We build and run our own machine-tending cells, and our fitters keep the robots going at our cost. For the next series we need a six-axis industrial robot arm with a hollow wrist, 1,200 a year.

1. Payload of 12 kg, with its centre of gravity up to 80 mm in front of the tool face and 60 mm to the side.
2. Reach of 1,420 mm from the vertical axis to the wrist centre, over at least 300° round the base.
3. Speed of at least 200°/s on each of the three main axes and 350°/s on each wrist axis, also when the wrist axes turn together.
4. Repeatability of ±0.1 mm at the tool face.
5. A 40 mm bundle of tool lines must run through the wrist, apart from the arm's own wiring.
6. Our tools need a 63 mm h7 spigot, a 50 mm H7 bore, eight M4 threads and a 4 mm pin hole on a 56 mm circle.
7. The arm stands upright on our pedestals: four M16 bolts on a 250 mm square. Mass at most 145 kg, lifted by a shop crane.
8. Our cabinets supply 200 V servo power, 1 kW on average, through one size 16B connector with 36 power and 50 signal pins. Air in a 6 mm hose and eight tool wires must be available on the upper arm.
9. Coolant hits the forearm and wrist (IP67); the rest sees oil mist and splashes (IP54).
10. Any motor must be changeable in the cell without parting a joint of the arm. If a main axis overruns at full speed, it may cost a small spare part, but no main piece or drive.
11. Works cost of the arm without cabinet: €12,000 or less.

The designer's answer:

**What the payload asks of each axis**

1. **Links.** The shoulder stands 150 mm out from the vertical axis, the lower arm is 600 mm long, and the forearm runs 640 mm forward at 200 mm above the elbow axis. Reach is 150 + 600 + √(640² + 200²) = 1,420 mm. The tool face lies 100 mm beyond the wrist centre.

2. **Holding torques.** With the arm stretched out level, the load hangs 1.45 m from J2: 12 × 9.81 × 1.45 = 171 N m. The arm's own weight adds about 320 N m, an estimate. J2 therefore holds about 490 N m and J3 about 187 N m. At the wrist the load gives 12 × 9.81 × √(0.18² + 0.06²) = 22 N m on J4 and J5, and 7 N m on J6.

**Three main axes with little play**

3. **Reducers.** A planetary gearbox with 3 minutes of arc of play would leave 1,420 × 0.00087 = 1.2 mm at the wrist on J1, where gravity takes up nothing. I buy cycloidal reducers, rated by estimate at 490, 500 and 200 N m for J1 to J3. Their main bearings also carry the links.

4. **Motors.** Two 1.8 kW motors of 7 N m drive J1 and J2, and one of 1 kW and 3 N m drives J3. At J2 the ratio is 40 × 45/18 = 100, so holding takes 4.9 N m before losses. At J3 it is 93, and holding takes 2.0 N m.

5. **A free centre at J1.** A motor on the J1 axis would force the harness round the outside through 340°. Instead the motor stands beside the axis. Its 24-tooth pinion drives a hollow centre gear of 134 teeth, and the harness rises through a pipe of 49 mm bore. The total ratio is 102.

6. **Bolted joints.** Friction carries the torque. At J2, nine M10 on an 84 mm circle hold 9 × 38 kN × 0.15 × 0.042 m = 2,150 N m against a peak of 1,250. At J3, six M10 hold 975 N m against 500. Their heads would press about 360 MPa into cast aluminium, so a 4.76 mm plate of 450 HB steel lies under them.

**Keeping the wrist hollow**

7. **Where the wrist motors go.** Motors behind the elbow would need two drive tubes through J4. With 3 mm walls and 2 mm gaps round the 50.8 mm guide pipe, the spindle's bore would grow from 61.5 to about 75 mm, too much for its 80 mm bearings. So the J5 and J6 motors sit in the forearm. Their 2.8 kg cost J3 about 10 N m.

8. **Wrist gears.** Hollow strain-wave units on three axes would mean three more costly bought reducers. A hypoid pinion passes beside the hollow centre and gives 21 to 33:1 in one step, so each axis gets a hypoid set and spur gears, and J6 a bevel pair too. Ratios are 49.5, 56 and 54. With 400 W motors of 1.2 N m the axes are rated at 42, 45 and 22 N m. This serves the cost aim, but each hypoid pair must be lapped together.

9. **Two separate ways for lines.** Tool lines run in a fixed stainless pipe of 49.2 mm bore. Four 4.6 mm motor cables lie round it, in a gap of (61.5 − 50.8)/2 = 5.35 mm. A rubber clamp holds them at the elbow and glands hold them at the motor bay.

**Iron below, aluminium above**

10. **Base, turret and lower arm** are ductile iron. An aluminium lower arm of the same section, about 80 by 85 mm, would bend some 2.4 times as far. The castings beyond J3 are A356, because their weight acts on both J2 and J3.

**What breaks in an overrun**

11. **Stops.** J1 has a solid 20 mm pin on the turret that meets a lug on the base just past ±170°. At 230°/s the stretched arm brings about ½ × 67 × 4.0² = 540 J; the pin takes about 745 J in bending, by estimate. The spin of rotor and gears and the motor's push are still to be added. J2 and J3 use 20 mm pins in rubber sleeves, which bend before their sockets yield. J4 to J6 have no hard stops and rely on the controller.

**How the pieces are made**

- Base, turret, lower arm, elbow casing, forearm and wrist arm: sand castings, then milled. At 1,200 a year patterns pay, and pressure-die tools for cored bodies do not. They get about 3 mm of stock on most machined faces, and draft.
- J4 cap, forearm cover, wrist housing: gravity die castings, as they draw without deep cores.
- Motor plates, J5 bracket, wrist cover: milled from 6061-T6 plate.
- Gears: 16MnCr5, turned, their teeth hobbed, milled or cut as threads, case-hardened, ground on the fits. Blind keyways end in a relief groove.
- Spindle, seal sleeve, J5 drive shaft and tool flange: turned from 42CrMo4. The J1 cable pipe, stops, J5 clamp ring, J6 housing and seal cap, bearing retainers and flange nut are C45.
- Arm and elbow covers, cable guard and cable brackets: laser-cut and folded sheet. Motor hood: moulded ABS with a 3 mm wall. Clamp and stop sleeves: moulded NBR. Gaskets: die cut.
- Bought: six servo motors with brakes and absolute encoders, three reducers, bearings, seals, connector, battery box, glands and screws.

**Harness**

- It runs from the base connector through the J1 pipe, over a guard on the turret, up a channel in the lower arm and round J3 to the elbow. The loops at J1 to J3 are covered and tied at both ends.
- Air and tool wires end at a bracket on the elbow.

**Order of assembly**

1. Bolt the J1 reducer and cable pipe to the base; add centre gear, turret and J1 motor.
2. Screw the J2 and J3 reducers to the lower arm, bolt it to the turret from inside the motor seat, and fit the J2 motor.
3. Build the J4 gears into the elbow casing, bolt it on, and fit the J3 motor.
4. Build wrist, wrist arm and J5 gear case on the bench and pick the shims. Join the wrist arm to the forearm, then fit the motors through the cover's opening.
5. Screw the forearm to the spindle from behind; add the guide pipe.
6. Lay the harness, close the covers, fill the gears and set the zeros.

**Changing a motor**

- Prop or unload the axis first, because its brake is in the motor.
- J1 to J4 motors unscrew from outside, after the hood or sheet cover where there is one. The J5 motor comes out through the forearm cover. The J6 motor follows once the closed J5 gear case has been lifted out.

**Check against the brief**

1. Payload: at rest it stays within the ratings of J4 to J6. J2 holds about 490 of 500 N m and J3 187 of 200, on estimated masses and ratings: not shown until both are confirmed, or larger reducers taken; to be tested.
2. Reach: met, 1,420 mm over 340°.
3. Speed: within the motors' speed limits; with full payload at full reach, to be tested. At 200°/s J2 then needs 490 × 3.49 = 1.7 kW before losses, of 1.8, so its motor's torque curve must be checked first. J1 to J3 turn at 225°/s or more, J4 and J5 at 430. J5 also turns J6's gears, so at 350°/s on both the J6 motor runs at 58.3 × (31.5 + 54.4) = 5,010 of 6,000 rpm. J6's full 630°/s is not available while J5 is at full speed.
4. Repeatability: to be tested, after the wrist gears' play is added up at the tool face.
5. Tool lines: met, 49.2 mm at the narrowest. They cross J5 in the open, so J5 and J6 travel must be limited when lines are fitted.
6. Tool face: sizes met, 63 mm spigot, 50 mm bore, eight M4 and a 4 mm pin hole on 56 mm; h7 and H7 must go on the drawing.
7. Pedestal: met, four 18 mm holes on a 250 mm square. Mass: met, 130 of 145 kg, with two M8 eyebolts, whose load in the sling must be worked out.
8. Connector, air and tool wires: met, 36 and 50 pins, a 6 mm hose and eight wires. Average power of 1 kW: to be tested.
9. IP67 and IP54: to be tested. The motor bay has a gasket, IP68 glands and a leak-test port.
10. Motor change: met; J6 is the slow one. Overrun: to be tested, once the energy sums for J1 to J3 are complete. The J1 pin sits in a blind socket and must be drawn by its 48 mm stub.
11. Cost: not costed; the sum against €12,000 is due before release. Sand castings, wrist gears in place of three reducers, and shared 400 W motors serve it.

The weakest spot is the harness. At the ends of travel it bends to about 20 to 24 mm radius at J4, 26 at J1 and 29 at J3, tighter than is usual for such cables. This stays open: the loops need more room, or cables rated for these radii; then cable life must be tested.

design.py (build123d, millimetres) builds the pieces and their assembly, and ends with product, the parts list, where each made piece names the folder of its shop programs. Its other words: bodies: what moves as one, the first standing still; joins: how the copies of a body hold; joints: a tree, each at 0 in the pose drawn; couples: gears, screws, belts and cables; order: each copy with the way it comes from, and how far; show: about six seconds of the product at work; stands: false if it is held, hung or bolted down; mounted: what a wall, door or bench holds; yearly: how many are made in a year; spec: the ratings, loads, sizes and flows of such a product; drives: what moves each axis; tools: tool points with their payload; harnesses: wires and cables with their ends, holds and runs, cut to length. Part 1 of 5:

FILE: design.py
"""Six-axis hollow-wrist industrial arm: 12 kg payload, 1420 mm reach, 130 kg."""

from dataclasses import dataclass, replace
from functools import cache
from math import acos, asin, atan2, ceil, cos, degrees, hypot, pi, radians, sin, sqrt, tan

from build123d import *


X, Y, Z = Vector(1, 0, 0), Vector(0, 1, 0), Vector(0, 0, 1)
ORIGIN = Vector(0, 0, 0)

# ---------------------------------------------------------------- axes and links
# Each link above the base has x forward, y to the robot's left and z up in the zero pose; the base has x to the rear.
SHOULDER_HEIGHT = 450
SHOULDER_OFFSET = 150
LOWER_ARM_LENGTH = 600
ELBOW_OFFSET = 200
FOREARM_LENGTH = 640
FLANGE_LENGTH = 100
POSE = {"J1": 135.3, "J2": -3.2, "J3": -24.4, "J4": -43, "J5": 57, "J6": 0}
# J1, J2 and J3 have hard stops just past their ranges
RANGE = {"J1": (-170, 170), "J2": (-90, 160), "J3": (-85, 185), "J4": (-190, 190), "J5": (-190, 190), "J6": (-360, 360)}

DRAFT = 1.5
STOCK = 3  # on the machined faces of castings
PLAY = 0.04  # off the diameter of a spigot
GRIP, FINE_GRIP = 0.02, 0.008  # on the diameter of a large and of a small bearing journal
PRESS = 0.04  # on the diameter of a pressed pin or hub
DOWEL_TRAVEL = 0.5  # each way along the slot of a dowel
PASSAGE = 50  # bore for tool lines from the forearm to the flange

# Base
FOOT_HALF, FOOT_WAIST, FOOT_EAR, FOOT_T = 141.5, 131, 88, 14
FLOOR_BOLT_HALF, FLOOR_HOLE, FLOOR_SEAT = 125, 18, 28
BASE_TOP, BASE_R, BASE_BACK, BASE_WALL, BASE_CEILING = 215, 122, 100, 8, 198
BASE_NOSE_X, BASE_NOSE_D = -40, 196
PANEL_X, PANEL_T, PANEL_HALF, PANEL_Z = 103, 4.76, 84, (20, 212)
WINDOW_HALF, WINDOW_SILL = 66, 30
# The J1 stop is a solid pin that bends to take up an overrun, and is then renewed
J1_STOP_R, J1_STOP_TOP, J1_STOP_D, J1_STOP_LENGTH, J1_STOP_SOCKET = 128, 238, 20, 48, 30
J1_LUG, J1_LUG_BACK = [(22, 211, 0), (11.8, 218.5, 8), (11.3, J1_STOP_TOP, 2)], -112.3  # y, z and radius up a flank; its root is flared
SOCKET_AT, SOCKET_CUTOUT, SOCKET_HOLES = (-25, 155), (35, 84), (32, 103)  # bulkhead housing of a heavy-duty connector, size 16B
BATTERY_AT, BATTERY_BOX, BATTERY_HOLES = (-20, 62), 62, 74
AIR_INLET_AT, EARTH_AT = (45, 105), (45, 185)
BASE_EARTH_AT, RING_LUG = Vector(80, 56, 186), 0.8  # on a lug just inside the window; thickness of a ring terminal

# Turret
TURRET_UNDER, TURRET_DECK = 270, 345
TURRET_DISC = [(0, 267), (112.5, 267), (111.8, 294, 4), (109, 300, 4), (108, 318, 4), (84, 321, 10), (68, 345, 6), (0, 345)]
TURRET_WALL = [(232, 388, 20), (232, 532, 24), (97, 532, 30), (62, 470, 40), (52, 274, 6), (148, 274, 20)]
TURRET_BAY = [(224, 391, 12), (224, 524, 16), (100, 524, 4), (100, 560, 4), (20, 560, 4), (20, 282, 4), (144, 282, 12)]
TURRET_FACE, J2_MOTOR_FACE = -40, -8
HOOD_SEAM = [(30, 600), (30, 450), (50, 388), (50, 250)]  # y, z
HOOD_OUTLINE = [(231, 388, 20), (231, 531, 24), (115, 531, 90), (35, 555, 90), (-102, 555, 24), (-102, 319, 7), (106, 319, 7),
                (120, 304, 7), (169, 304, 20)]
HOOD_END, HOOD_WALL, HOOD_EDGE, HOOD_GAP, HOOD_DRAFT = 169, 3, 9, 1.5, 1
HOOD_NOTCH = (-92, 104, 290, 330)  # x and z of the opening over the J1 motor seat
J1_MOTOR_ANGLE = 105
CENTRE_GEAR_Z, SUN_GEAR_Z, J1_BEARINGS_Z = (283, 297), (255, 266), (244, 300)
END_FLOAT, FLOAT_PLAY = 0.3, 0.02  # over and round the centre gear's upper bearing, which slides into the turret
CENTRE_BALL = 5.5  # the balls that lie in the deep grooves of both bearings
CENTRE_RELIEF = (80, 1)  # diameter and depth; its lower bearing stands on the outer ring alone
PIPE_D, PIPE_BORE, PIPE_FLANGE, PIPE_FLANGE_T, PIPE_TOP = 55, 49, 80, 4, 340
# The stops of J2 and J3 are pressed pins in rubber sleeves. A pin bends before its socket yields, and is driven out from behind
STOP_PIN_D, STOP_SOCKET, KNOCK_OUT_D, BUFFER_D, BUFFER_H = 20, 32, 10, 32, 20
J2_STOPS_AT, J2_STOP_BOSSES = [(111, 339), (71, 383)], (37, 46)  # x, z

# Lower arm: z, rear, front, outer face, inner face, chamfer of the inner edges
ARM_ROWS = [(-10, -70, 70, -124, -67, 5), (95, -63, 57, -155, -67, 7), (204, -52, 28, -192, -107, 16),
            (490, -74, 6, -192, -112, 16), (548, -66, 30, -192, -131, 6), (604, -49, 49, -188, -131, 5)]
# z, rear, front, outer side, inner side
ARM_CHANNEL = [(24, -56, 55, -230, -124), (95, -53, 47, -230, -127), (204, -42, 18, -230, -157), (490, -64, -4, -230, -157),
               (512, -63, -4, -230, -157)]
ARM_EXIT = [(506, -110, -6, -230, -156), (530, -110, -12, -230, -156), (575, -110, -40, -230, -156)]
ARM_HOLLOW = [(84, -52, 46, -122, -78), (100, -53, 47, -122, -78), (204, -44, 20, -150, -115), (485, -66, -2, -150, -119)]
ARM_CORE_HOLES, ARM_CORE_HOLE = [(-15, 245), (-23, 350), (-31, 455)], 26
ARM_FIXTURE_HOLES = [(-22, 218), (-4, 218), (-41, 478), (-25, 478)]
J2_FACE, J2_HUB_OUT, J2_HUB_R = -66, -126, (81, 69)
J3_FACE, J3_HUB_OUT, J3_HUB_R = -130, -190, (59, 51)
ARM_SIDE, ARM_CRANK, ARM_COVER_Z, ARM_TAB_Z = -192, 18, (203, 510), 542
ARM_LUG, ARM_LUG_FACE = (-52, 57, 90, 104, 2), -50  # x, z and corner radius of the bar that meets the J2 stops
ARM_PARTING = -142  # the flanks have their draft from here
J3_STOP_R, J3_STOP_ANGLE, J3_STOP_FACE, J3_STOP_BOSS, J3_OVERRUN = 80, -118, -117, 40, 2

# Elbow: x, half width, top and bottom of the side, half width and height of the roof, half width and height of the keel
ELBOW_ROWS = [(62, 78, 222, 152, 31, 277, 56, 128), (110, 77, 221, 153, 30, 276, 55, 129), (147, 62, 216, 158, 24, 261, 44, 140)]
CAP_ROWS = [(47, 79, 222, 152, 31, 278, 56, 127), (62, 80, 223, 151, 32, 279, 57, 126)]
ELBOW_COLUMN = [(58, 44), (130, 44), (128, 120, 20), (140, 150), (64, 150), (64, 122, 4), (58, 116, 4)]
ELBOW_HALF, ELBOW_UNDER = 62, 47
ELBOW_POCKET = (-50, 6, 72, 120, 9)  # y, z and corner radius
ELBOW_FACE, J3_MOTOR_FACE, ELBOW_HUB_R = -108, -50, 60
SHELF = [(-78, 66, 5), (70, 66), (70, 52), (-76, 52, 5)]
SHELF_Y = (-72, 36)
GEARBOX_FRONT, GEARBOX_HALF, GEARBOX_TOP = 150, 41, 83
J4_PLATE_T, J4_PLATE_FRONT = 12, 160
J4_MOTOR_X, J4_PINION_X, J4_ROOM_D, J4_ROOM_END = 77, 97, 126, 112
# The J4 bearings stand back to back: shoulders and shims between the outer rings, preload ring and sleeve outside the inner ones.
# The shims are picked for 1 kN of preload
J4_BEARINGS_X, J4_SEALS_X, J4_SHOULDER_D, CAP_END = (55, 128), (48.7, 140.5), 93, 69.5
SPINDLE_X, SPINDLE_D, SPINDLE_FLANGE, SPINDLE_FLANGE_X, SPINDLE_CIRCLE, PRELOAD_RING_X = (51, 151), 80, 112, (74, 79), 72, 43.5
# Tool lines pass J4 in a guide pipe that is fast to the elbow; the four cables of the wrist motors lie outside it, in the spindle's bore
GUIDE_D, GUIDE_WALL, GUIDE_X, SPINDLE_BORE, WRIST_CABLE_D = 50.8, 0.8, (24, 312), 61.5, 4.6
GUIDE_FLANGE, GUIDE_CIRCLE, GUIDE_HUB, GUIDE_HUB_X = 122, 110, 90, (28, 40)
CLAMP_ANGLE, CLAMP_FLAT, CLAMP_HALF, CLAMP_SQUEEZE, CABLE_SLOTS = 15, 33, 13, 0.6, (-9, -3, 3, 9)  # their clamp on that hub

# Forearm: x, cover side, pipe side, half width, corner radii on those sides
FOREARM_ROWS = [(145, -57, 58, 58, 53, 53), (160, -67, 58, 58, 48, 50), (190, -88, 56, 58, 36, 36), (225, -101, 53, 58, 28, 24),
                (260, -104, 51, 58, 24, 19),
                (300, -104, 48, 57, 24, 17), (350, -103, 44, 56, 24, 15), (400, -102, 41, 55, 23, 14), (450, -101, 38, 53, 22, 14),
                (483, -100, 35, 52, 22, 14)]
FOREARM_X, FOREARM_WALL, COVER_WALL, COVER_GAP = (148, 480), 5, 4, 1
BAY_X, BAY_FLOOR, REAR_WALL_X = (168, 450), (-30, -26), 160
REAR_FLOOR, SADDLE = (-31.5, -27.5), [(-30, 19), (-22, 15.5)]  # the floor over the guide pipe; y, z of its flank in the rear wall
GLANDS_X, GLANDS_Y, GLANDS_Z, GLAND_LENGTH = (306, 292, 278, 264), -33.5, 38, 12  # a gland for each cable into the motor bay
PIPE_END = [(360, 70), (364, 3, 8), (415, 3, 60), (490, -14), (490, 70)]  # x, y of the cut that opens the passage
SEAM_AT, SEAM_SLOPE, SEAM_ENDS = (154, -30), 12, (6.5, 312.5)
# Along the seam, and to the side: screws in the flanks, and on top of the front end
COVER_SCREWS_AT, COVER_END_SCREWS_AT = [(62, 52), (124, 51.5), (203, 50), (262, 46)], [(307, -25), (307, 25)]
COVER_NOTCHES, COVER_NOTCH_DEPTH = [(-39, -32), (-18, 6), (32, 39)], 3  # in the front end, from side to side
SCALLOP_FLARE, SCALLOP_BLEND = 38, 4
J5_MOTOR_X, J5_PLATE_T, BRACKET_T, DRIVE_SHAFT_Z = 306, 12, 21, -31.5
J5_MOTOR_Y, J6_MOTOR_Y = -63, -62
# y, z of the O-ring round the spur gear room, with its cord and the width and depth of its groove
JOINT_RING = [(-95.8, -44, 18), (-61, -48.7, 15), (-45, -44, 10), (-29.5, -20.5, 6), (-35, 22.5, 20), (-70, 40.5, 15), (-95.8, 40.5, 18)]
JOINT_CORD, JOINT_GROOVE = 1.5, (2, 1.15)
# Two screws from inside the bay clamp the outer side of that joint; each has an O-ring (bore, cord, its seat's diameter and depth)
BAY_SCREWS_AT, SCREW_RING = (449.5, -62.5, 43), (5, 1, 7.5, 0.8)

# Wrist arm: rows as for the forearm
WRIST_ARM_ROWS = [(476, -100, -12, 52, 22, 8), (505, -99, -16, 52, 19, 10), (528, -98, -40, 51, 16, 14), (546, -97, -53, 50, 13, 16),
                  (570, -97, -53.5, 51, 10, 14),
                  (606, -96, -53, 53, 5, 5), (658, -96, -53, 56, 5, 5), (692, -96, -53, 28, 5, 5), (697, -96, -53, 16, 5, 5)]
WRIST_INNER, WRIST_SEAT, WRIST_COVER_T, WRIST_COVER_EDGE, WRIST_ROOM_D = -56, -91, 6, 1.5, 82
WRIST_COVER = [(568, -17, 5), (604, -48, 10), (658, -53, 14), (691, -26, 12), (696, 0, 30), (691, 26, 12), (658, 53, 14), (606, 49, 10),
               (570, 33, 5)]
WRIST_COVER_LEDGE, LEDGE_DROP = [(552, -26, 6), (600, -62, 6), (669, -66, 6), (644, -42, 6), (618, -35, 10), (586, 0, 10), (581, 23, 6),
                                 (574, 46, 6), (556, 46, 6)], 2
WRIST_COVER_SCREWS_AT = [(583, -9), (601, -37), (656, -46), (686, -21), (688, 13), (661, 44), (608, 43), (586, 34)]
WRIST_PLUGS_AT, SIGHT_GLASS_AT = [(608, 9), (663, 24), (657, -30), (674, -5)], (638, 29)
J5_PINION_Y, J6_PINION_Y = -75, -77.5

# Wrist and flange
WRIST_X, WRIST_SIDE, WRIST_HALF, WRIST_DISC_R, WRIST_BOSS = (6, 66), 49, 51, 46, 74.5
J6_ROOM_D, BEVEL_ROOM_D, BEVEL_FLOOR = 79, 50, -31.5
J6_HOUSING_D, J6_BEARING_X, J6_CAP_X = 96, 74, (82, 88)
# The J5 clamp ring and the J6 seal cap centre on their bearings' outer rings, and stay clear of the housing so that they clamp them
RACE_PILOT, CLAMP_GAP = 1.5, 0.2
FLANGE_D, FLANGE_CIRCLE, FLANGE_SLEEVE, FLANGE_TAIL = 63, 56, 54, 6.5
FLANGE_THREAD, FLANGE_THREAD_X, FLANGE_NUT_D, FLANGE_NUT_X = 56, (14.5, 23.5), 62, (15, 21)
# Straight bevel pair of J6, with stub teeth that run from BEVEL_TOE of the cone's length to its end
BEVEL_MODULE, BEVEL_TEETH, BEVEL_TOE, BEVEL_ADDENDUM, BEVEL_DEDENDUM, BEVEL_PLAY = 2, (22, 38), 0.86, 1.6, 2.2, 0.06

# Hypoid pinions and the spur stages that drive them
WORM_D, WORM_STARTS, WORM_DEPTH, WORM_ROOT, WORM_FLANK = 15.6, 2, 2.2, 0.4, 29  # the root's width; the flank's angle
HYPOID_DEPTH, HYPOID_FLANK, HYPOID_PLAY, HYPOID_RUN_OUT = 2.4, 30, 0.03, 1.8
SPUR_MODULE, PINION_TEETH, WHEEL_TEETH, SPUR_WIDTH, SPUR_BORE, SPUR_KEY = 1, 18, 27, 10, 9, 3
SPUR_CENTRES = SPUR_MODULE * (PINION_TEETH + WHEEL_TEETH) / 2
SPUR_START, RETAINER_START, CARTRIDGE_START = 13, 17, 24  # motor face to its pinion; wheel to the retainer, and to the thrust bearings
J4_NEEDLE_Z, WRIST_NEEDLE_Z = 61, 104  # wheel to the needle bearing behind the teeth
SHIM, SEAL_GAP = 0.5, 4  # a pinion's shim is picked to set its backlash: 0.1 more takes up 0.015
RETAINER_D, RETAINER_KEY, FINE_PITCH = 33, 24, 1
BACKLASH = 0.08
J1_MODULE, J1_PINION_TEETH, CENTRE_TEETH = 1.25, 24, 134

THIN, LIGHT, MEDIUM, THICK = 1.52, 1.9, 2.28, 3.04  # sheet gauges
GASKET, GASKET_GAP = 1, 0.85  # as cut and as squeezed
CORD, GLAND_DEPTH, GROOVE_WIDTH = 2, 1.6, 3.2  # O-rings
CRANK_RING, J2_CARRIER_RING, J3_CARRIER_RING, J4_CAP_RING = 20, 104, 72, 130  # bores of the O-rings in milled grooves

PITCH = {3: 0.5, 4: 0.7, 5: 0.8, 6: 1, 8: 1.25, 10: 1.5, 12: 1.75, 16: 2, RETAINER_D: FINE_PITCH}
CLEARANCE = {3: 3.4, 4: 4.5, 5: 5.5, 6: 6.6, 8: 9, 10: 11, 16: FLOOR_HOLE}
HEAD = {3: 5.5, 4: 7, 5: 8.5, 6: 10, 8: 13, 10: 16, 16: 24}
HEX_KEY = {3: 2.5, 4: 3, 5: 4, 6: 5, 8: 6, 10: 8, 16: 14}
KEY_RISE = {3: 1.2, 4: 1.5, 5: 2, 6: 2.5}  # DIN 6885: height over the shaft
RELIEF_WIDTH = 4


@dataclass(frozen=True)
class Motor:
    """AC servo with brake and absolute encoder; the face is the usual one of its frame size, the shaft end is to order"""
    square: float
    spigot: float
    spigot_h: float
    circle: float
    screw: int
    flange: float
    shaft: float
    shoulder: float
    shaft_end: float
    key: int
    draw: int
    stator_end: float
    brake_end: float
    length: float
    journal: float
    box: tuple  # terminal box: height, width, from, to
    plugs: tuple = ("M17 6", "M12 8")  # power and encoder


@dataclass(frozen=True)
class Reducer:
    """Two-stage cycloidal reducer with flanges to order; z runs from the case's mounting face toward the carrier's"""
    case: float
    flange: float
    pilot: float
    pilot_h: float
    carrier: float
    carrier_z: tuple
    bore: float
    module: float
    sun: int
    planet: int
    pins: int
    gears_z: tuple
    crank: float

    @property
    def crank_r(self):
        return self.module * (self.sun + self.planet) / 2


LARGE_MOTOR = Motor(130, 110, 4, 145, 8, 12, 19, 6, 33, 6, 6, 100, 135, 170, 25, (26, 56, 104, 132))
MEDIUM_MOTOR = Motor(90, 80, 3, 100, 6, 9, 14, 6, 26, 5, 5, 88, 120, 150, 17, (26, 52, 92, 118))
SMALL_MOTOR = Motor(60, 50, 2.5, 70, 4, 7, SPUR_BORE, SPUR_START, 22.8, SPUR_KEY, 3, 66, 90, 110, 12, (22, 40, 74, 88), ("M12 power 6", "M8 8"))
WRIST_MOTOR = replace(SMALL_MOTOR, box=(9, 28, 66, 78), plugs=("Micro-Fit 2x3", "Nano-Fit 2x4"))  # inside the sealed bay
ROUND_SOCKETS = {"M17 6": 17, "M12 8": 12, "M12 power 6": 12, "M8 8": 8}  # sealed to IP67
J1_REDUCER = Reducer(220, 54, 184, 4, 176, (16, 58), 55.1, 1.25, 72, 24, 52, (5, 14), 16)
J2_REDUCER = Reducer(159, 22, 128, 34, 112, (-32, 30), 33, 1, 18, 45, 40, (-41, -33), 14)
J3_REDUCER = Reducer(118, 18, 90, 22, 80, (-22, 25), 25, 0.8, 18, 42, 40, (-30, -23), 10)
CRANK_ANGLES = (0, 120, 240)

# Bearings and lip seals: bore, outside, width; the thin seals of J4 to J6 are to order
CENTRE_BEARING, J4_BEARING, J5_BEARING, J6_BEARING = (65, 85, 10), (80, 100, 10), (70, 86, 8), (60, 76, 8)
PINION_BEARING, NEEDLE_BEARING, CROSS_BEARING, SHAFT_BEARING = (12, 32, 10), (16, 22, 16), (17, 40, 12), (10, 19, 5)
PIPE_SEAL, J4_SEAL, J5_SEAL, J6_SEAL, TAIL_SEAL = (55, 72, 8), (85, 100, 6), (75, 85, 4), (63, 72, 4), (54, 60, 4)
PINION_SEAL, CASE_SEAL, SHAFT_SEAL = (18, 26, 6), (10, 16, 4), (10, 19, 5)


# ---------------------------------------------------------------- placing
def frame(point, way, side=None):
    """A work plane at a point, with its normal along way."""
    return Plane(origin=point, z_dir=way, x_dir=side or (Z if abs(Vector(way).X) > 0.99 else X))


def put(point, way, spin=0):
    return frame(point, way).location * Rot(0, 0, spin)


def polar(radius, angle):
    return radius * cos(radians(angle)), radius * sin(radians(angle))


def evenly(count, start=0):
    return [start + 360 * k / count for k in range(count)]


def circle(centre, way, d, angles):
    return [frame(centre, way).from_local_coords(polar(d / 2, a)) for a in angles]


def point_in(place, point):
    return (place * Pos(Vector(point))).position


def way_in(place, way):
    return point_in(place, way) - place.position


# ---------------------------------------------------------------- machined features
@dataclass(frozen=True)
class Cut:
    """A machined feature, entered against way. Holes start at their spots; a face lies at its spot, and depth is cleared above it."""
    name: str
    kind: str
    way: Vector
    spots: list
    d: float = 0
    depth: float = 0
    corners: list = None
    side: Vector = None
    lead: float = 0
    island: float = 0


def faced(name, way, spot, shape, depth=STOCK + 2, side=None, island=0):
    """A face or pocket; shape is a diameter or a list of corners, island the diameter of a spigot left standing."""
    d, corners = (0, shape) if isinstance(shape, list) else (shape, None)
    return Cut(name, "face", way, [Vector(spot)], d, depth, corners, frame(spot, way, side).x_dir, island=island)


def o_ring_groove(way, spot, bore):
    middle = bore + CORD
    return faced("O-ring groove", way, spot - way * GLAND_DEPTH, middle + GROOVE_WIDTH, GLAND_DEPTH + 0.2, island=middle - GROOVE_WIDTH)


def bored(name, way, spots, d, depth):
    return Cut(name, "bore", way, [Vector(s) for s in spots], d, depth)


def seat(name, way, spots, d, depth, lead=0.5):
    """An H7 bore with a lead-in."""
    return Cut(name, "seat", way, [Vector(s) for s in spots], d, depth, lead=lead)


def drilled(name, way, spots, d, depth):
    return Cut(name, "drill", way, [Vector(s) for s in spots], d, depth)


def tapped(name, way, spots, m, depth):
    return Cut(name, "tap", way, [Vector(s) for s in spots], m, depth)


def reamed(name, way, spots, d, depth):
    return Cut(name, "ream", way, [Vector(s) for s in spots], d, depth)


def port(name, way, spots, depth):
    """A thread for a plug M10, and the drilling from it to the gears."""
    return [tapped(name, way, spots, 10, 12), drilled(name, way, spots, 6, depth)]


def stop_sockets(way, spots, floor):
    """Seats for stop pins, with a hole for a drift through the floor of each."""
    return [seat("stop socket", way, spots, STOP_PIN_D, STOP_SOCKET),
            drilled("knock-out hole", way, [Vector(s) - way * STOP_SOCKET for s in spots], KNOCK_OUT_D, floor)]


def pilot_hole(cut):
    """Diameter and depth of the drilled hole under a cut."""
    if cut.kind == "tap":
        return round(cut.d - PITCH[cut.d] + 0.01, 1), cut.depth + 2 * PITCH[cut.d]
    return (cut.d - 0.2, cut.depth + 1) if cut.kind == "ream" else (cut.d, cut.depth)


def local(place, cuts):
    """Cuts given in a link's frame, in the frame of a piece that sits at place."""
    back = place.inverse()
    return [replace(c, way=way_in(back, c.way), spots=[point_in(back, s) for s in c.spots], side=c.side and way_in(back, c.side))
            for c in cuts]


@dataclass(frozen=True)
class Screws:
    """A set of ISO 4762 screws on one link: heads on their seats, toward way; grip is the thickness they clamp."""
    name: str
    link: str
    m: int
    length: int
    way: Vector
    seats: list
    grip: float

    def at(self, height):
        return [Vector(s) + self.way * height for s in self.seats]

    def holes(self, sunk=0, start=0, end=None):
        through = drilled(self.name, self.way, self.at(-start), CLEARANCE[self.m], (end or self.grip) - start + 0.5)
        return [bored(self.name, self.way, self.at(sunk), HEAD[self.m] + (0.5 if self.m < 5 else 1), sunk), through] if sunk else [through]

    def threads(self, depth=None):
        return tapped(self.name, self.way, self.at(-self.grip), self.m, depth or self.length - self.grip + 1.5 * PITCH[self.m])


@dataclass(frozen=True)
class Dowels:
    """ISO 2338 pins that stand out of a face toward way: by half their length, unless proud says less."""
    name: str
    link: str
    d: int
    length: int
    way: Vector
    spots: list
    proud: float = 0

    def reach(self, side):
        out = self.proud or self.length / 2
        return self.length - out if side > 0 else out

    def holes(self, side):
        return reamed(self.name, self.way * side, self.spots, self.d, self.reach(side) + 0.5)

    def slot(self, centre):
        """Where a pilot centres the joint, the dowel only clocks it: its free end stands in a slot that points at the centre."""
        spot, wide = Vector(self.spots[-1]), self.d + PLAY
        return Cut(self.name, "slot", -self.way, [spot], wide, self.reach(-1) + 0.5,
                   centred((0, 0), self.d + 2 * DOWEL_TRAVEL, wide, wide / 2 - 0.01), (spot - Vector(centre)).normalized())

    def hole_and_slot(self):
        """What takes the free ends of a pair: the first dowel is the pilot, and the second clocks the joint."""
        return [replace(self, spots=self.spots[:1]).holes(-1), self.slot(self.spots[0])]


@dataclass(frozen=True)
class Panel:
    """A flat of a sheet piece. Folds are (from, to, angle, next panel), with this panel to the right of the edge."""
    corners: list
    holes: list = ()
    windows: list = ()
    folds: list = ()


# ---------------------------------------------------------------- sketches and plain bodies
def rect(u0, u1, v0, v1, r=0):
    return [(u0, v0, r), (u1, v0, r), (u1, v1, r), (u0, v1, r)]


def centred(at, w, h, r=0):
    return rect(at[0] - w / 2, at[0] + w / 2, at[1] - h / 2, at[1] + h / 2, r)


def rounded(corners):
    """Start, middle and end of the arc at each corner (u, v, radius)."""
    points, arcs = [Vector(c[0], c[1]) for c in corners], []
    for k, corner in enumerate(corners):
        here, radius = points[k], corner[2] if len(corner) > 2 else 0
        back, on = (points[k - 1] - here).normalized(), (points[(k + 1) % len(points)] - here).normalized()
        if not radius:
            arcs.append((here, None, here))
            continue
        half = radians(back.get_angle(on)) / 2
        arcs.append((here + back * (radius / tan(half)), here + (back + on).normalized() * (radius / sin(half) - radius),
                     here + on * (radius / tan(half))))
    return arcs


def outline(corners, plane=Plane.XY):
    arcs = rounded(corners)
    with BuildSketch(plane) as sketch:
        with BuildLine():
            for (start, middle, end), following in zip(arcs, arcs[1:] + arcs[:1]):
                if middle is not None:
                    ThreePointArc(start, middle, end)
                Line(end, following[0])
        make_face()
    return sketch.sketch


def side_view(y=0):
    """The plane of x and z at y."""
    return Plane.XZ.offset(-y)


def prism(corners, plane, way, height, draft=0, edge=0):
    """An outline drawn out along way, with draft and a rounded far edge."""
    with BuildPart() as body:
        face = outline(corners, plane).face()
        extrude(face if face.normal_at().dot(way) > 0 else -face, height, taper=draft)
        if edge:
            fillet(body.faces().sort_by(Axis(ORIGIN, way))[-1].edges(), edge)
    return body.part


def drafted_block(corners, height):
    """An outline in x and y, drawn to both sides of z = 0 with the least draft."""
    return prism(corners, Plane.XY, Z, height, 1.1) + prism(corners, Plane.XY, -Z, height, 1.1)


def turned(profile, place=Location()):
    """A profile of (radius, z, corner radius), revolved about z."""
    with BuildPart() as body:
        revolve(outline(profile, Plane(place * Plane.XZ.location)), Axis(place.position, way_in(place, Z)))
    return body.part


def boss(point, way, d, height, edge=2):
    """A drafted round pad."""
    return turned([(0, 0), (d / 2, 0), (d / 2 - height * tan(radians(DRAFT)), height, edge), (0, height)], put(point, way))


def rod(point, way, d, height):
    return turned(rect(0, d / 2, 0, height), put(point, way))


def lofted(sections, ruled=True):
    with BuildPart() as body:
        loft(sections, ruled=ruled)
    return body.part


def stepped(steps, edge=0.5, inside=False, cones=()):
    """The contour (radius, z) of a shaft or bore given as steps (diameter, from, to), with its outer corners chamfered."""
    sign, points = -1 if inside else 1, []
    corner = lambda z: next((cone[1:] for cone in cones if abs(cone[0] - z) < 0.001), (edge, edge))
    for k, (d, z0, z1) in enumerate(steps):
        in_reach = not inside or d > 20
        rises = d and (k == 0 or in_reach and sign * (d - steps[k - 1][0]) > 2 * edge)
        falls = d and (k == len(steps) - 1 or in_reach and sign * (d - steps[k + 1][0]) > 2 * edge)
        (fall0, run0), (fall1, run1) = corner(z0), corner(z1)
        points += [(d / 2 - sign * fall0, z0), (d / 2, z0 + run0)] if rises else [(d / 2, z0)]
        points += [(d / 2, z1 - run1), (d / 2 - sign * fall1, z1)] if falls else [(d / 2, z1)]
    return points


@dataclass(frozen=True)
class Round:
    """A turned blank along z: steps (diameter, from, to) outside and in the bore; cones (z, fall, length) take a chamfer's place.

    Grooves (diameter, from, to) lie in the bore."""
    outside: list
    bore: list = ()
    edge: float = 0.4
    cones: list = ()
    grooves: list = ()

    def blank(self):
        bore = self.bore or [(0, self.outside[0][1], self.outside[-1][2])]
        body = turned(stepped(self.outside, self.edge, cones=self.cones) + stepped(bore, self.edge, inside=True)[::-1])
        return body - [rod(Z * z0, Z, d, z1 - z0) for d, z0, z1 in self.grooves] if self.grooves else body


def cutters(cut):
    """The metal that a cut takes away."""
    if cut.kind == "groove":
        outer, inner = (prism(inset(cut.corners, side * cut.d / 2), frame(cut.spots[0], cut.way, cut.side), -cut.way, cut.depth) for side in SIDES)
        return [outer - inner]
    if cut.kind == "slot":
        return [prism(cut.corners, frame(cut.spots[0], cut.way, cut.side), -cut.way, cut.depth)]
    if cut.kind == "face":
        plane = frame(cut.spots[0], cut.way, cut.side)
        return [prism(cut.corners, plane, cut.way, cut.depth) if cut.corners else turned(rect(cut.island / 2, cut.d / 2, 0, cut.depth),
                                                                                         plane.location)]
    r, (pilot, deep) = cut.d / 2, pilot_hole(cut)
    profile = [(0, 0), *([(r + cut.lead, 0), (r, -cut.lead)] if cut.lead else [(r, 0)]), (r, -cut.depth)]
    if cut.kind in ("tap", "ream"):
        profile += [(pilot / 2, -cut.depth), (pilot / 2, -deep)]
    profile.append((0, -deep - (0 if cut.kind in ("bore", "seat") else pilot / 2 / tan(radians(59)))))
    return [turned(profile, Plane(origin=spot, z_dir=cut.way).location) for spot in cut.spots]


def machined(blank, cuts):
    """A casting, block or turned blank with its faces, bores and holes."""
    with BuildPart() as piece:
        add(blank)
        add([cutter for cut in cuts for cutter in cutters(cut)], mode=Mode.SUBTRACT, clean=False)
    return piece.part


def fold_edge(start, end):
    return Pos(*start) * Rot(0, 0, degrees(atan2(end[1] - start[1], end[0] - start[0])))


def bend_centre(angle, t):
    return 2 * t if angle > 0 else -t


def flange_place(panel, t, k, *further):
    """Where the flat beyond the k-th fold lies, or a flat further on."""
    start, end, angle, flange = panel.folds[k]
    place = fold_edge(start, end) * Pos(0, 0, bend_centre(angle, t)) * Rot(angle, 0, 0) * Pos(0, 0, -bend_centre(angle, t))
    return place * flange_place(flange, t, *further) if further else place


def folded(panel, t, place=Location()):
    """A sheet piece of thickness t, bent to an inside radius of t."""
    with BuildPart() as sheet:
        with BuildSketch(Plane(place)):
            add(outline(panel.corners))
            for u, v, d in panel.holes:
                with Locations((u, v)):
                    Circle(d / 2, mode=Mode.SUBTRACT)
            for window in panel.windows:
                add(outline(window), mode=Mode.SUBTRACT)
        extrude(amount=t, dir=way_in(place, Z))
        for k, (start, end, angle, flange) in enumerate(panel.folds):
            edge, centre = place * fold_edge(start, end), bend_centre(angle, t)
            strip = outline(rect(0, hypot(end[0] - start[0], end[1] - start[1]), 0, t), Plane(edge * Plane.XZ.location))
            revolve(strip, Axis(point_in(edge, Z * centre), way_in(edge, X * angle)), abs(angle))
            add(folded(flange, t, place * flange_place(panel, t, k)))
    return sheet.part


def half_gap(module, teeth, r, play=BACKLASH):
    """Half the angle of the gap between 20 degree involute teeth at radius r."""
    pitch = module * teeth / 2
    base = pitch * cos(radians(20))
    involute = lambda at: degrees(tan(acos(base / at)) - acos(base / at))
    return 90 / teeth + degrees(play / 2 / pitch) - involute(pitch) + involute(max(r, base))


def tooth_gaps(module, teeth, z0, z1):
    """The gaps of a spur gear, one of them centred on +x."""
    pitch = module * teeth / 2
    base, root, tip = pitch * cos(radians(20)), pitch - 1.25 * module, pitch + module + 0.05
    half = lambda r: half_gap(module, teeth, r)
    low = max(root, base)
    flank = lambda side: [polar(r, side * half(r)) for r in (low, (low + tip) / 2, tip)]
    with BuildPart() as gaps:
        with BuildSketch(Plane.XY.offset(z0)):
            with BuildSketch(mode=Mode.PRIVATE) as gap:
                with BuildLine():
                    ThreePointArc(*flank(1))
                    ThreePointArc(*flank(-1))
                    Polyline(flank(1)[2], (tip + module / 4, 0), flank(-1)[2])
                    Polyline(flank(1)[0], *([polar(root, half(root)), polar(root, -half(root))] if root < base else []), flank(-1)[0])
                make_face()
            with PolarLocations(0, teeth):
                add(gap.sketch_local)
        extrude(amount=z1 - z0, dir=Z)
    return gaps.part


def keyway(bore, key, z0, z1):
    """DIN 6885 keyway of a hub, toward +x."""
    return prism(rect(0, bore / 2 + KEY_RISE[key] + 0.2, -key / 2, key / 2), Plane.XY.offset(z0), Z, z1 - z0)


def keyway_relief(bore, key, z):
    """The groove that the slotting tool runs out in, where a keyway ends at z inside its hub."""
    return ceil(4 * hypot(bore / 2 + KEY_RISE[key] + 0.3, key / 2)) / 2, z - RELIEF_WIDTH / 2, z + RELIEF_WIDTH / 2


def shaft_key(d, key, z0, z1):
    """The key that a bought shaft comes with."""
    return prism(rect(0, d / 2 + KEY_RISE[key], -key / 2 + 0.01, key / 2 - 0.01), Plane.XY.offset(z0), Z, z1 - z0)


def meshing(gear, teeth, mate, mate_teeth):
    """The place mate, spun so that its gear meshes with the gear at the place given."""
    toward, back = point_in(gear.inverse(), mate.position), point_in(mate.inverse(), gear.position)
    rolled = degrees(atan2(toward.Y, toward.X)) * teeth * way_in(gear, Z).dot(way_in(mate, Z))
    return mate * Rot(0, 0, degrees(atan2(back.Y, back.X)) + (180 + rolled) / mate_teeth)


# ---------------------------------------------------------------- where the links stand
BASE = Location()
TURRET = Rot(0, 0, POSE["J1"] - 180)
ARM = TURRET * Pos(SHOULDER_OFFSET, 0, SHOULDER_HEIGHT) * Rot(0, POSE["J2"], 0)
ELBOW = ARM * Pos(0, 0, LOWER_ARM_LENGTH) * Rot(0, -POSE["J3"], 0)
FOREARM = ELBOW * Pos(0, 0, ELBOW_OFFSET) * Rot(POSE["J4"], 0, 0)
WRIST = FOREARM * Pos(FOREARM_LENGTH, 0, 0) * Rot(0, POSE["J5"], 0)
FLANGE = WRIST * Rot(POSE["J6"], 0, 0)


def on_j2(y):
    return Vector(SHOULDER_OFFSET, y, SHOULDER_HEIGHT)


def on_j3(y):
    return Vector(0, y, LOWER_ARM_LENGTH)


def on_j4(x):
    return Vector(x, 0, ELBOW_OFFSET)


def on_j5(y):
    return Vector(FOREARM_LENGTH, y, 0)


def on_panel(at, out=0):
    return Vector(PANEL_X + PANEL_T + out, *at)


def beside(offset):
    """How far apart two wrist spur gears are one way, if they are offset apart the other."""
    return sqrt(SPUR_CENTRES**2 - offset**2)


# ---------------------------------------------------------------- where the drives sit on their links
@dataclass(frozen=True)
class Hypoid:
    """A high-ratio hypoid set. The ring's teeth point to +z; its tapered pinion comes along +x at z = 0, offset toward -y.

    Each flank of the ring is an involute helicoid that advances as fast as the flank of the pinion's thread which it meets, so
    several teeth bear along lines. The pinion's cone runs from heel to toe, both counted from the ring's axis.
    Ring and pinion are lapped together on the bench after hardening, and stay a pair."""
    teeth: int
    offset: float
    inner: float
    outer: float
    heel: float
    toe: float
    wheel: float  # from the ring's axis to the pinion's spur wheel
    needle: float

    @property
    def ratio(self):
        return self.teeth / WORM_STARTS

    @property
    def spread(self):
        """The share by which the leads of the thread's two flanks differ from its own."""
        return 1 / tan(radians(HYPOID_FLANK)) / self.ratio

    @property
    def lead(self):
        return 2 * pi * self.offset / self.ratio / (1 - self.spread**2)

    @property
    def taper(self):
        return self.spread / tan(radians(WORM_FLANK))

    @property
    def length(self):
        return self.wheel - self.toe

    def root(self, z):
        """Root radius of the pinion, z from its spur wheel."""
        return WORM_D / 2 - WORM_DEPTH - self.taper * (z - self.wheel + self.heel)

    def flank(self, side):
        """Base radius of a flank of the ring, and the x at which its line of contact passes z = 0."""
        base = self.offset / (1 + side * self.spread)
        aside, r = abs(base - self.offset), self.root(self.wheel - (self.heel + self.toe) / 2) + HYPOID_DEPTH / 2
        half_gap = (WORM_ROOT - HYPOID_PLAY) / 2 + (r - WORM_D / 2 + WORM_DEPTH) * tan(radians(WORM_FLANK))
        slant = base / self.ratio * asin(aside / r) + sqrt(r**2 - aside**2) * tan(radians(HYPOID_FLANK))
        return base, side * (slant - half_gap) - self.heel - (side < 0) * 2 * pi * base / self.teeth

    def gap(self, r, height=HYPOID_DEPTH + 0.4):
        """A section of a tooth gap: its bottom at radius r, and a point up each flank."""
        slope, flanks = tan(radians(HYPOID_FLANK)), [self.flank(side) for side in SIDES]
        rolls = [(-sqrt(r**2 - base**2) - x) / base - pi - asin(base / r) for base, x in flanks]
        z = (rolls[1] - rolls[0]) * self.offset / 2 / slope
        angle = degrees(z * slope / flanks[1][0] - rolls[1])
        bottom = Vector(*polar(r, angle), z)
        return [bottom, *(bottom + Vector(*polar(-side * slope, angle - degrees(asin(base / r))), 1) * height
                          for side, (base, _) in zip(SIDES, flanks))]

    def stations(self, count):
        first, last = self.inner - HYPOID_RUN_OUT, self.outer + HYPOID_RUN_OUT
        return [first + (last - first) * k / (count - 1) for k in range(count)]

    @property
    def crown(self):
        """The cone of the ring's tips: z of its top, its width and its drop."""
        top, rim = (round(self.gap(r)[0].Z + HYPOID_DEPTH, 2) for r in (self.inner + 0.5, self.outer))
        return top, self.outer - self.inner - 0.5, top - rim

    @property
    def relief(self):
        """z of the ring's face inside its teeth."""
        return round(self.gap(self.inner)[0].Z - 0.3, 1)

    def pinion(self, ring, turned_by):
        """The pinion's place, when the ring is turned from the place given."""
        return ring * put((-self.wheel, -self.offset, 0), X, -turned_by * self.ratio)


SIDES = (-1, 1)
J4_MOTOR_FACE = ELBOW_UNDER - J4_PLATE_T
WRIST_WHEELS_X = BAY_X[1] + SPUR_START
J4_HYPOID = Hypoid(66, 35, 50, 60, 50, 32, ELBOW_OFFSET - J4_MOTOR_FACE - SPUR_START, J4_NEEDLE_Z)
J5_HYPOID = Hypoid(50, 26, 33, 40, 32, 17, FOREARM_LENGTH - WRIST_WHEELS_X, WRIST_NEEDLE_Z)
J6_HYPOID = Hypoid(42, 22, 31, 39, 32, 18, FOREARM_LENGTH - WRIST_WHEELS_X, WRIST_NEEDLE_Z)
HYPOIDS = {"J4 pinion": J4_HYPOID, "J5 pinion": J5_HYPOID, "J6 pinion": J6_HYPOID}

J1_UNIT = put(Z * TURRET_UNDER, -Z)
J1_CARRIER_Z = TURRET_UNDER - J1_REDUCER.carrier_z[1]
J1_MOTOR_AT = Vector(*polar(J1_MODULE * (J1_PINION_TEETH + CENTRE_TEETH) / 2, J1_MOTOR_ANGLE), TURRET_DECK)
J1_MOTOR = put(J1_MOTOR_AT, Z)
J2_CASE, J2_CARRIER, J2_MOTOR = put(Y * J2_FACE, Y), put(on_j2(J2_FACE), Y), put(on_j2(J2_MOTOR_FACE), Y, 90)
J3_CASE, J3_CARRIER, J3_MOTOR = put(on_j3(J3_FACE), Y), put(Y * J3_FACE, Y), put(Y * J3_MOTOR_FACE, Y, 90)
J2_CARRIER_Y, J3_CARRIER_Y = J2_FACE + J2_REDUCER.carrier_z[1], J3_FACE + J3_REDUCER.carrier_z[1]
CENTRE_GEAR = Pos(0, 0, J1_BEARINGS_Z[0])
J1_ROTOR = meshing(TURRET.inverse() * CENTRE_GEAR, CENTRE_TEETH, J1_MOTOR, J1_PINION_TEETH)


def cranks(unit, carrier, sun):
    return [meshing(sun, unit.sun, carrier * Pos(*polar(unit.crank_r, a)), unit.planet) for a in CRANK_ANGLES]


J1_CRANKS, J2_CRANKS, J3_CRANKS = cranks(J1_REDUCER, J1_UNIT, CENTRE_GEAR), cranks(J2_REDUCER, J2_CARRIER,
                                                                                   J2_MOTOR), cranks(J3_REDUCER, J3_CARRIER, J3_MOTOR)

ALONG_X = put(ORIGIN, X)
J4_RING = put(X * J4_PINION_X, X)
J4_PINION = J4_HYPOID.pinion(put(on_j4(J4_PINION_X), X), POSE["J4"])
J4_MOTOR_AT = Vector(J4_MOTOR_X, J4_HYPOID.offset - beside(J4_PINION_X - J4_MOTOR_X), J4_MOTOR_FACE)
J4_MOTOR = put(J4_MOTOR_AT, -Z, 90)
J4_ROTOR = meshing(J4_PINION, WHEEL_TEETH, J4_MOTOR, PINION_TEETH)

J5_RING = put(Y * J5_PINION_Y, -Y)
J5_PINION = J5_HYPOID.pinion(put(on_j5(J5_PINION_Y), -Y), -POSE["J5"])
DRIVE_SHAFT_Y = J5_PINION_Y + beside(DRIVE_SHAFT_Z + J5_HYPOID.offset)
DRIVE_SHAFT_END = BAY_X[1] - J5_MOTOR_X + SPUR_WIDTH
DRIVE_SHAFT = meshing(J5_PINION, WHEEL_TEETH, put((J5_MOTOR_X + SPUR_START, DRIVE_SHAFT_Y, DRIVE_SHAFT_Z), X), PINION_TEETH)
BRACKET_X = (J5_MOTOR_X + J5_PLATE_T, J5_MOTOR_X + J5_PLATE_T + BRACKET_T)
# The wheel shaft has two bearings in the gear case, and slides into the keyed coupling of the drive shaft, which has one in the bulkhead.
# So the J5 drive comes out of the bay closed, and leaves room to draw the J6 motor
SHAFT_BEARINGS_Z = (-1 - SHAFT_BEARING[2], SPUR_WIDTH + 1, DRIVE_SHAFT_END - SPUR_WIDTH - SPUR_START + 1.5)
COUPLING_D, COUPLING_Z = 15, (20.5, 30.5, 40.5)  # its ends and its middle
J5_MOTOR_AT = Vector(J5_MOTOR_X, J5_MOTOR_Y, DRIVE_SHAFT_Z + beside(J5_MOTOR_Y - DRIVE_SHAFT_Y))
J5_MOTOR = put(J5_MOTOR_AT, -X)
J5_ROTOR = meshing(DRIVE_SHAFT, WHEEL_TEETH, J5_MOTOR, PINION_TEETH)

J6_RING = put(Y * J6_PINION_Y, Y)
J6_PINION = J6_HYPOID.pinion(put(on_j5(J6_PINION_Y), Y), POSE["J5"])
J6_MOTOR_AT = Vector(BAY_X[1], J6_MOTOR_Y, J6_HYPOID.offset - beside(J6_MOTOR_Y - J6_PINION_Y))
J6_MOTOR = put(J6_MOTOR_AT, -X)
J6_ROTOR = meshing(J6_PINION, WHEEL_TEETH, J6_MOTOR, PINION_TEETH)
CROSS_SHAFT = put(ORIGIN, -Y)
CROSS_BEARINGS_Z, CROSS_SHAFT_END = (42, 57), 85  # back to back; the spacer between the inner rings is ground to give their preload
J5_CLAMP = put(on_j5(WRIST_INNER), Y)
J5_FACE = WRIST_INNER - RACE_PILOT - CLAMP_GAP

LINKS = {"base": BASE, "turret": TURRET, "lower arm": ARM, "elbow": ELBOW, "forearm": FOREARM, "wrist": WRIST, "flange": FLANGE,
         "J1 rotor": TURRET * J1_ROTOR, "J2 rotor": TURRET * J2_MOTOR, "J3 rotor": ELBOW * J3_MOTOR,
         "J4 rotor": ELBOW * J4_ROTOR, "J5 rotor": FOREARM * J5_ROTOR, "J6 rotor": FOREARM * J6_ROTOR,
         "J4 pinion": ELBOW * J4_PINION, "J5 pinion": FOREARM * J5_PINION, "J6 pinion": FOREARM * J6_PINION,
         "centre gear": CENTRE_GEAR, "drive shaft": FOREARM * DRIVE_SHAFT, "cross shaft": WRIST * CROSS_SHAFT,
         **{f"{axis} crank {k + 1}": link * place for axis, link,
            places in (("J1", BASE, J1_CRANKS), ("J2", TURRET, J2_CRANKS), ("J3", ELBOW, J3_CRANKS)) for k, place in enumerate(places)}}
WRIST_ROTORS, PINIONS = ("J4 rotor", "J5 rotor", "J6 rotor"), tuple(HYPOIDS)
FLIP = Rot(180, 0, 0)

# From the shoulder of the motor shaft to the end of the input gear
J1_PINION_LENGTH = TURRET_DECK - LARGE_MOTOR.shoulder - CENTRE_GEAR_Z[0] + 1
J2_GEAR_LENGTH = J2_MOTOR_FACE - LARGE_MOTOR.shoulder - J2_FACE - J2_REDUCER.gears_z[0] + 1
J3_GEAR_LENGTH = J3_MOTOR_FACE - MEDIUM_MOTOR.shoulder - J3_FACE - J3_REDUCER.gears_z[0] + 1

SEAM = Plane(origin=(*SEAM_AT, 0), x_dir=(*polar(1, -SEAM_SLOPE), 0), z_dir=(*polar(1, -90 - SEAM_SLOPE), 0))
PANEL = frame(X * PANEL_X, X, Y).location
GEAR_ROOM_X = WRIST_WHEELS_X - 1
CHAMFER_ANGLE = degrees(atan2(HOOD_OUTLINE[0][0] - HOOD_OUTLINE[-1][0], HOOD_OUTLINE[0][1] - HOOD_OUTLINE[-1][1]))
CHAMFER_WAY = X.rotate(Axis.Z, HOOD_DRAFT).rotate(Axis.Y, CHAMFER_ANGLE)
CHAMFER = Plane(origin=(HOOD_OUTLINE[0][0], HOOD_SEAM[0][0], HOOD_OUTLINE[0][1]), x_dir=Y - CHAMFER_WAY * CHAMFER_WAY.Y, z_dir=CHAMFER_WAY)
HOOD_LUG_AT = (30, -24)
EYEBOLTS_AT = [(192, -17, 534), (-124, -15, TURRET_DECK)]
ARM_PLUGS_AT = [(46, J2_HUB_OUT + 3, 7), (-34, J2_HUB_OUT + 3, 0), on_j3(J3_HUB_OUT + 3)]
TURRET_PLUG_AT = (39, -110, 286)
DECK_PLUG_AT, J3_PLUG_AT, J4_PLUGS_AT = (-60, 0, TURRET_DECK), (0, -80, -60.5), [(92, 77.5, 162), (92, 77.5, 205)]
SPUR_PLUG_AT, WRIST_PLUG_AT, CASE_PLUG_AT = (J4_PINION_X, ELBOW_HALF, 57), (468, -75, 51.2), (327, -93, -14.5)
FOREARM_PLUG_AT = (322, -50, -56)  # the sealed motor bay is tested for leaks here

J3_STOP_AT = on_j3(J3_STOP_FACE) + (X * J3_STOP_R).rotate(Axis.Y, -J3_STOP_ANGLE)
GUARD_Y, GUARD_TIE_Z, TURRET_TIE_AT = -38, 410, (-58, -88)
OUTLETS_Y, OUTLETS_Z, OUTLETS_X = 24, 86, (-2, 26)
SHELF_TOP = SHELF[0][1]
BREATHER_AT = Vector(122, 18, 272)
GUIDE = put(on_j4(0), X, CLAMP_ANGLE - 90)  # x points to the cables' clamp
CLAMP_X = sum(GUIDE_HUB_X) / 2
STRAP_PLACE = GUIDE * frame((CLAMP_FLAT, 0, CLAMP_X), X, Y).location
GLANDS_AT = [Vector(x, GLANDS_Y, GLANDS_Z) for x in GLANDS_X]


# ---------------------------------------------------------------- screws and dowels; their lengths, and those inside
def motor_screws(name, link, motor, place, length):
    """Through the flange from behind."""
    seats = [point_in(place, (*polar(motor.circle / 2, a), motor.flange)) for a in evenly(4, 45)]
    return Screws(name, link, motor.screw, length, way_in(place, Z), seats, motor.flange)


def draw_screw(rotor, motor, reach, length):
    """The screw that draws a gear onto a motor shaft; its head lies reach from the shaft's shoulder."""
    return Screws("draw screw", rotor, motor.draw, length, -Z, [Z * (-motor.shoulder - reach)], motor.shoulder + reach - motor.shaft_end)


def earth_screw(link, length, at, way):
    """Clamps a ring terminal and a washer on bare metal."""
    return Screws("earth screw", link, 5, length, way, [at + way * (1 + RING_LUG)], 1 + RING_LUG)


def between_cranks(*offsets):
    return [a + 60 + offset for a in CRANK_ANGLES for offset in offsets]


def arm_middle(z):
    """x of the lower arm's middle along its straight part."""
    (z0, rear0, front0, *_), (z1, rear1, front1, *_) = ARM_ROWS[2:4]
    return (rear0 + front0 + (rear1 + front1 - rear0 - front0) * (z - z0) / (z1 - z0)) / 2


FLOOR_BOLTS = Screws("floor bolts", "base", 16, 40, Z,
                     [(i * FLOOR_BOLT_HALF, j * FLOOR_BOLT_HALF, FOOT_T - 1.6) for i in SIDES for j in SIDES], FOOT_T - 1.6)
J1_CARRIER_SCREWS = Screws("J1 carrier screws", "base", 10, 30, -Z, circle(Z * (BASE_CEILING - 2), -Z, 140, between_cranks(-22, 0, 22)),
                           J1_CARRIER_Z - BASE_CEILING + 2)
PIPE_SCREWS = Screws("pipe screws", "base", 4, 12, -Z, circle(Z * (J1_CARRIER_Z - PIPE_FLANGE_T), -Z, 69, evenly(4, 45)), PIPE_FLANGE_T)
PANEL_SCREWS = Screws("connector plate screws", "base", 5, 12, X, [on_panel((i * 76, z)) for i in SIDES for z in (30, 116, 202)], PANEL_T)
SOCKET_SCREWS = Screws("socket screws", "base", 4, 10, X, [on_panel(c[:2], 5) for c in centred(SOCKET_AT, *SOCKET_HOLES)], 5)
BATTERY_SCREWS = Screws("battery box screws", "base", 4, 10, X,
                        [on_panel((BATTERY_AT[0] + i * BATTERY_HOLES / 2, BATTERY_AT[1]), 6) for i in SIDES], 6)
TIE_BRACKET_SCREWS = Screws("cable bracket screws", "base", 4, 8, -X,
                            [on_panel((y, SOCKET_AT[1]), -PANEL_T - THICK) for y in (18, 32)], THICK)
PLATE_EARTH = earth_screw("base", 6, on_panel(EARTH_AT, -PANEL_T), -X)
BASE_EARTH = earth_screw("base", 8, BASE_EARTH_AT, X)
ARM_EARTH = earth_screw("lower arm", 8, Vector(-34, ARM_CHANNEL[-1][-1], 285), -Y)
J1_CASE_SCREWS = Screws("J1 case screws", "turret", 8, 55, Z, circle(Z * 309, Z, 200, [37.5, 60, *evenly(16, 165)[:7], 318]),
                        309 - TURRET_UNDER)
J1_MOTOR_SCREWS = motor_screws("J1 motor screws", "turret", LARGE_MOTOR, J1_MOTOR, 25)
J2_MOTOR_SCREWS = motor_screws("J2 motor screws", "turret", LARGE_MOTOR, J2_MOTOR, 25)
J2_CARRIER_SCREWS = Screws("J2 carrier screws", "turret", 10, 30, Y,
                           circle(on_j2(J2_CARRIER_Y + 12), Y, 84, between_cranks(-26, 0, 26)), 12)
GUARD_SCREWS = Screws("cable guard screws", "turret", 6, 12, Z, [(x, -51, TURRET_DECK + THICK) for x in (-28, 16)], THICK)
HOOD_SCREWS = Screws("hood screws", "turret", 5, 12, Y, [(J1_MOTOR_AT.X + i * 30, HOOD_END, 338) for i in SIDES], HOOD_WALL)
HOOD_FRONT_SCREW = Screws("hood front screw", "turret", 5, 10, CHAMFER_WAY, [CHAMFER.from_local_coords(HOOD_LUG_AT)], HOOD_WALL)
J2_CASE_SCREWS = Screws("J2 case screws", "lower arm", 6, 30, Y, circle(Y * (J2_FACE + 16), Y, 145, evenly(16, 11.25)), 16)
J3_CASE_SCREWS = Screws("J3 case screws", "lower arm", 5, 25, Y, circle(on_j3(J3_FACE + 13), Y, 105, evenly(12, 15)), 13)
ARM_COVER_SCREWS = Screws("arm cover screws", "lower arm", 5, 12, -Y,
                          [(arm_middle(min(z, ARM_ROWS[3][0])) + i * 34, ARM_SIDE - MEDIUM, z) for z in (213, 499) for i in SIDES], MEDIUM)
J3_WEB = 15
J3_CARRIER_SCREWS = Screws("J3 carrier screws", "elbow", 10, 35, Y, circle(Y * (J3_CARRIER_Y + J3_WEB + PANEL_T), Y, 57, between_cranks(-19, 19)),
                           J3_WEB + PANEL_T)
J3_MOTOR_SCREWS = motor_screws("J3 motor screws", "elbow", MEDIUM_MOTOR, J3_MOTOR, 20)
J4_MOTOR_SCREWS = motor_screws("J4 motor screws", "elbow", SMALL_MOTOR, J4_MOTOR, 14)
J4_PLATE_SCREWS = Screws("J4 plate screws", "elbow", 5, 16, -Z,
                         [(x, y, ELBOW_UNDER - 6) for x, y in ((68, -22), (138, -28), (138, 28), (121, 52))], 6)
J4_CAP_SCREWS = Screws("J4 cap screws", "elbow", 5, 30, -X,
                       [(CAP_ROWS[0][0] - THIN, i * y, z) for i in SIDES for y, z in ((27, 268), (69, 219), (62, 150))],
                       CAP_ROWS[1][0] - CAP_ROWS[0][0] + THIN)
ELBOW_COVER_SCREWS = Screws("elbow cover screws", "elbow", 4, 10, X, [(J4_PLATE_FRONT + LIGHT, y, 39) for y in (-38, 30)], LIGHT)
OUTLET_SCREWS = Screws("outlet bracket screws", "elbow", 4, 8, Z, [(x, OUTLETS_Y - 16, SHELF_TOP + THIN) for x in (-16, 12)], THIN)
J4_RING_SCREWS = Screws("J4 ring screws", "forearm", 4, 10, -X, circle(X * SPINDLE_FLANGE_X[0], X, 100, evenly(8)),
                        SPINDLE_FLANGE_X[1] - SPINDLE_FLANGE_X[0])
GUIDE_SCREWS = Screws("guide screws", "elbow", 4, 12, -X,
                      [point_in(GUIDE, (*polar(GUIDE_CIRCLE / 2, a), GUIDE_HUB_X[1])) for a in evenly(4, 45)], CAP_ROWS[0][0] - GUIDE_HUB_X[1])
STRAP_SCREWS = Screws("cable strap screws", "elbow", 4, 12, way_in(STRAP_PLACE, Z), [point_in(STRAP_PLACE, (i * 18.5, 0, THICK)) for i in SIDES],
                      THICK)
SPINDLE_ANGLES = evenly(8, 90)  # the dowel takes the first place
SPINDLE_SCREWS = Screws("spindle screws", "forearm", 5, 110, -X, circle(X * SPINDLE_X[0], X, SPINDLE_CIRCLE, SPINDLE_ANGLES[1:]),
                        SPINDLE_X[1] - SPINDLE_X[0])
PRELOAD_SCREWS = Screws("preload ring screws", "forearm", 4, 10, -X, circle(X * (SPINDLE_X[0] - 3.5), X, SPINDLE_CIRCLE, evenly(8, 22.5)), 3.5)
J5_MOTOR_SCREWS = motor_screws("J5 motor screws", "forearm", WRIST_MOTOR, J5_MOTOR, 14)
J6_MOTOR_SCREWS = motor_screws("J6 motor screws", "forearm", WRIST_MOTOR, J6_MOTOR, 16)
BRACKET_FOOT, BRACKET_FRONT_HOLES = BAY_FLOOR[0] - 2, BRACKET_X[1] - 4.5
BRACKET_SCREWS = Screws("motor bracket screws", "forearm", 5, 20, -Y, [(x, BRACKET_FOOT - 10, 25) for x in (BRACKET_X[0] + 5, BRACKET_X[1] - 5)], 10)
BRACKET_LONG_SCREW = Screws("long bracket screw", "forearm", 4, 45, -Y, [(BRACKET_FRONT_HOLES, BRACKET_FOOT - 35, -45)], 35)
J5_PLATE_SCREWS = Screws("gear case screws", "forearm", 4, 16, X,
                         [(BRACKET_X[0] + 9, y, z) for y, z in ((-37.5, -44), (-76, -38), (-81, -3), (-42, -4))], 9)
COVER_SCREWS = Screws("forearm cover screws", "forearm", 4, 12, SEAM.z_dir,
                      [SEAM.from_local_coords((u, i * v, 4)) for u, v in COVER_SCREWS_AT for i in SIDES], 4 + GASKET_GAP)
COVER_END_SCREWS = Screws("cover end screws", "forearm", 4, 10, SEAM.z_dir, [SEAM.from_local_coords((*at, 3)) for at in COVER_END_SCREWS_AT],
                          3 + GASKET_GAP)
WRIST_ARM_SCREWS = Screws("wrist arm screws", "forearm", 6, 40, X, [(FOREARM_X[1] + 23, y, i * 41) for y in (-36, -23) for i in SIDES], 23)
BAY_SCREWS = Screws("bay screws", "forearm", 5, 45, -X, [(*BAY_SCREWS_AT[:2], i * BAY_SCREWS_AT[2]) for i in SIDES],
                    FOREARM_X[1] - BAY_SCREWS_AT[0])
J5_CLAMP_SCREWS = Screws("J5 clamp screws", "forearm", 3, 25, -Y,
                         circle(on_j5(WRIST_INNER - 20), -Y, 93, (0, 45, 85, 115, 180, 245, 275, 315)), 20)
WRIST_COVER_SCREWS = Screws("wrist cover screws", "forearm", 4, 10, -Y, [(x, WRIST_SEAT - 3, z) for x, z in WRIST_COVER_SCREWS_AT], 3)
J5_HUB_SCREWS = Screws("J5 hub screws", "wrist", 4, 16, -Y, circle(Y * (WRIST_INNER - 7), -Y, 58, evenly(8, 22.5)), 7)
J6_CAP_SCREWS = Screws("J6 cap screws", "wrist", 4, 25, X, circle(X * (J6_CAP_X[1] - 3.5), X, 86.5, evenly(12, 15)),
                       J6_CAP_X[1] - 3.5 - WRIST_X[1])
WHEEL_SCREWS = [Screws("wheel screw", link, 3, 10, -Z, [-Z], 1.2) for link in PINIONS]
SHAFT_END_SCREW = Screws("pinion screw", "drive shaft", 3, 10, Z, [Z * (DRIVE_SHAFT_END + 1)], 1.2)
CROSS_SHAFT_SCREW = Screws("J6 ring screw", "cross shaft", 6, 12, Z, [Z * (CROSS_SHAFT_END + 2)], 2.2)
DRAW_SCREWS = [draw_screw("J1 rotor", LARGE_MOTOR, J1_PINION_LENGTH - 7, 35), draw_screw("J2 rotor", LARGE_MOTOR, J2_GEAR_LENGTH, 80),
               draw_screw("J3 rotor", MEDIUM_MOTOR, J3_GEAR_LENGTH, 100),
               *(draw_screw(rotor, SMALL_MOTOR, SPUR_WIDTH + 1, 10) for rotor in WRIST_ROTORS)]
EARTH_SCREWS = [PLATE_EARTH, BASE_EARTH, ARM_EARTH]
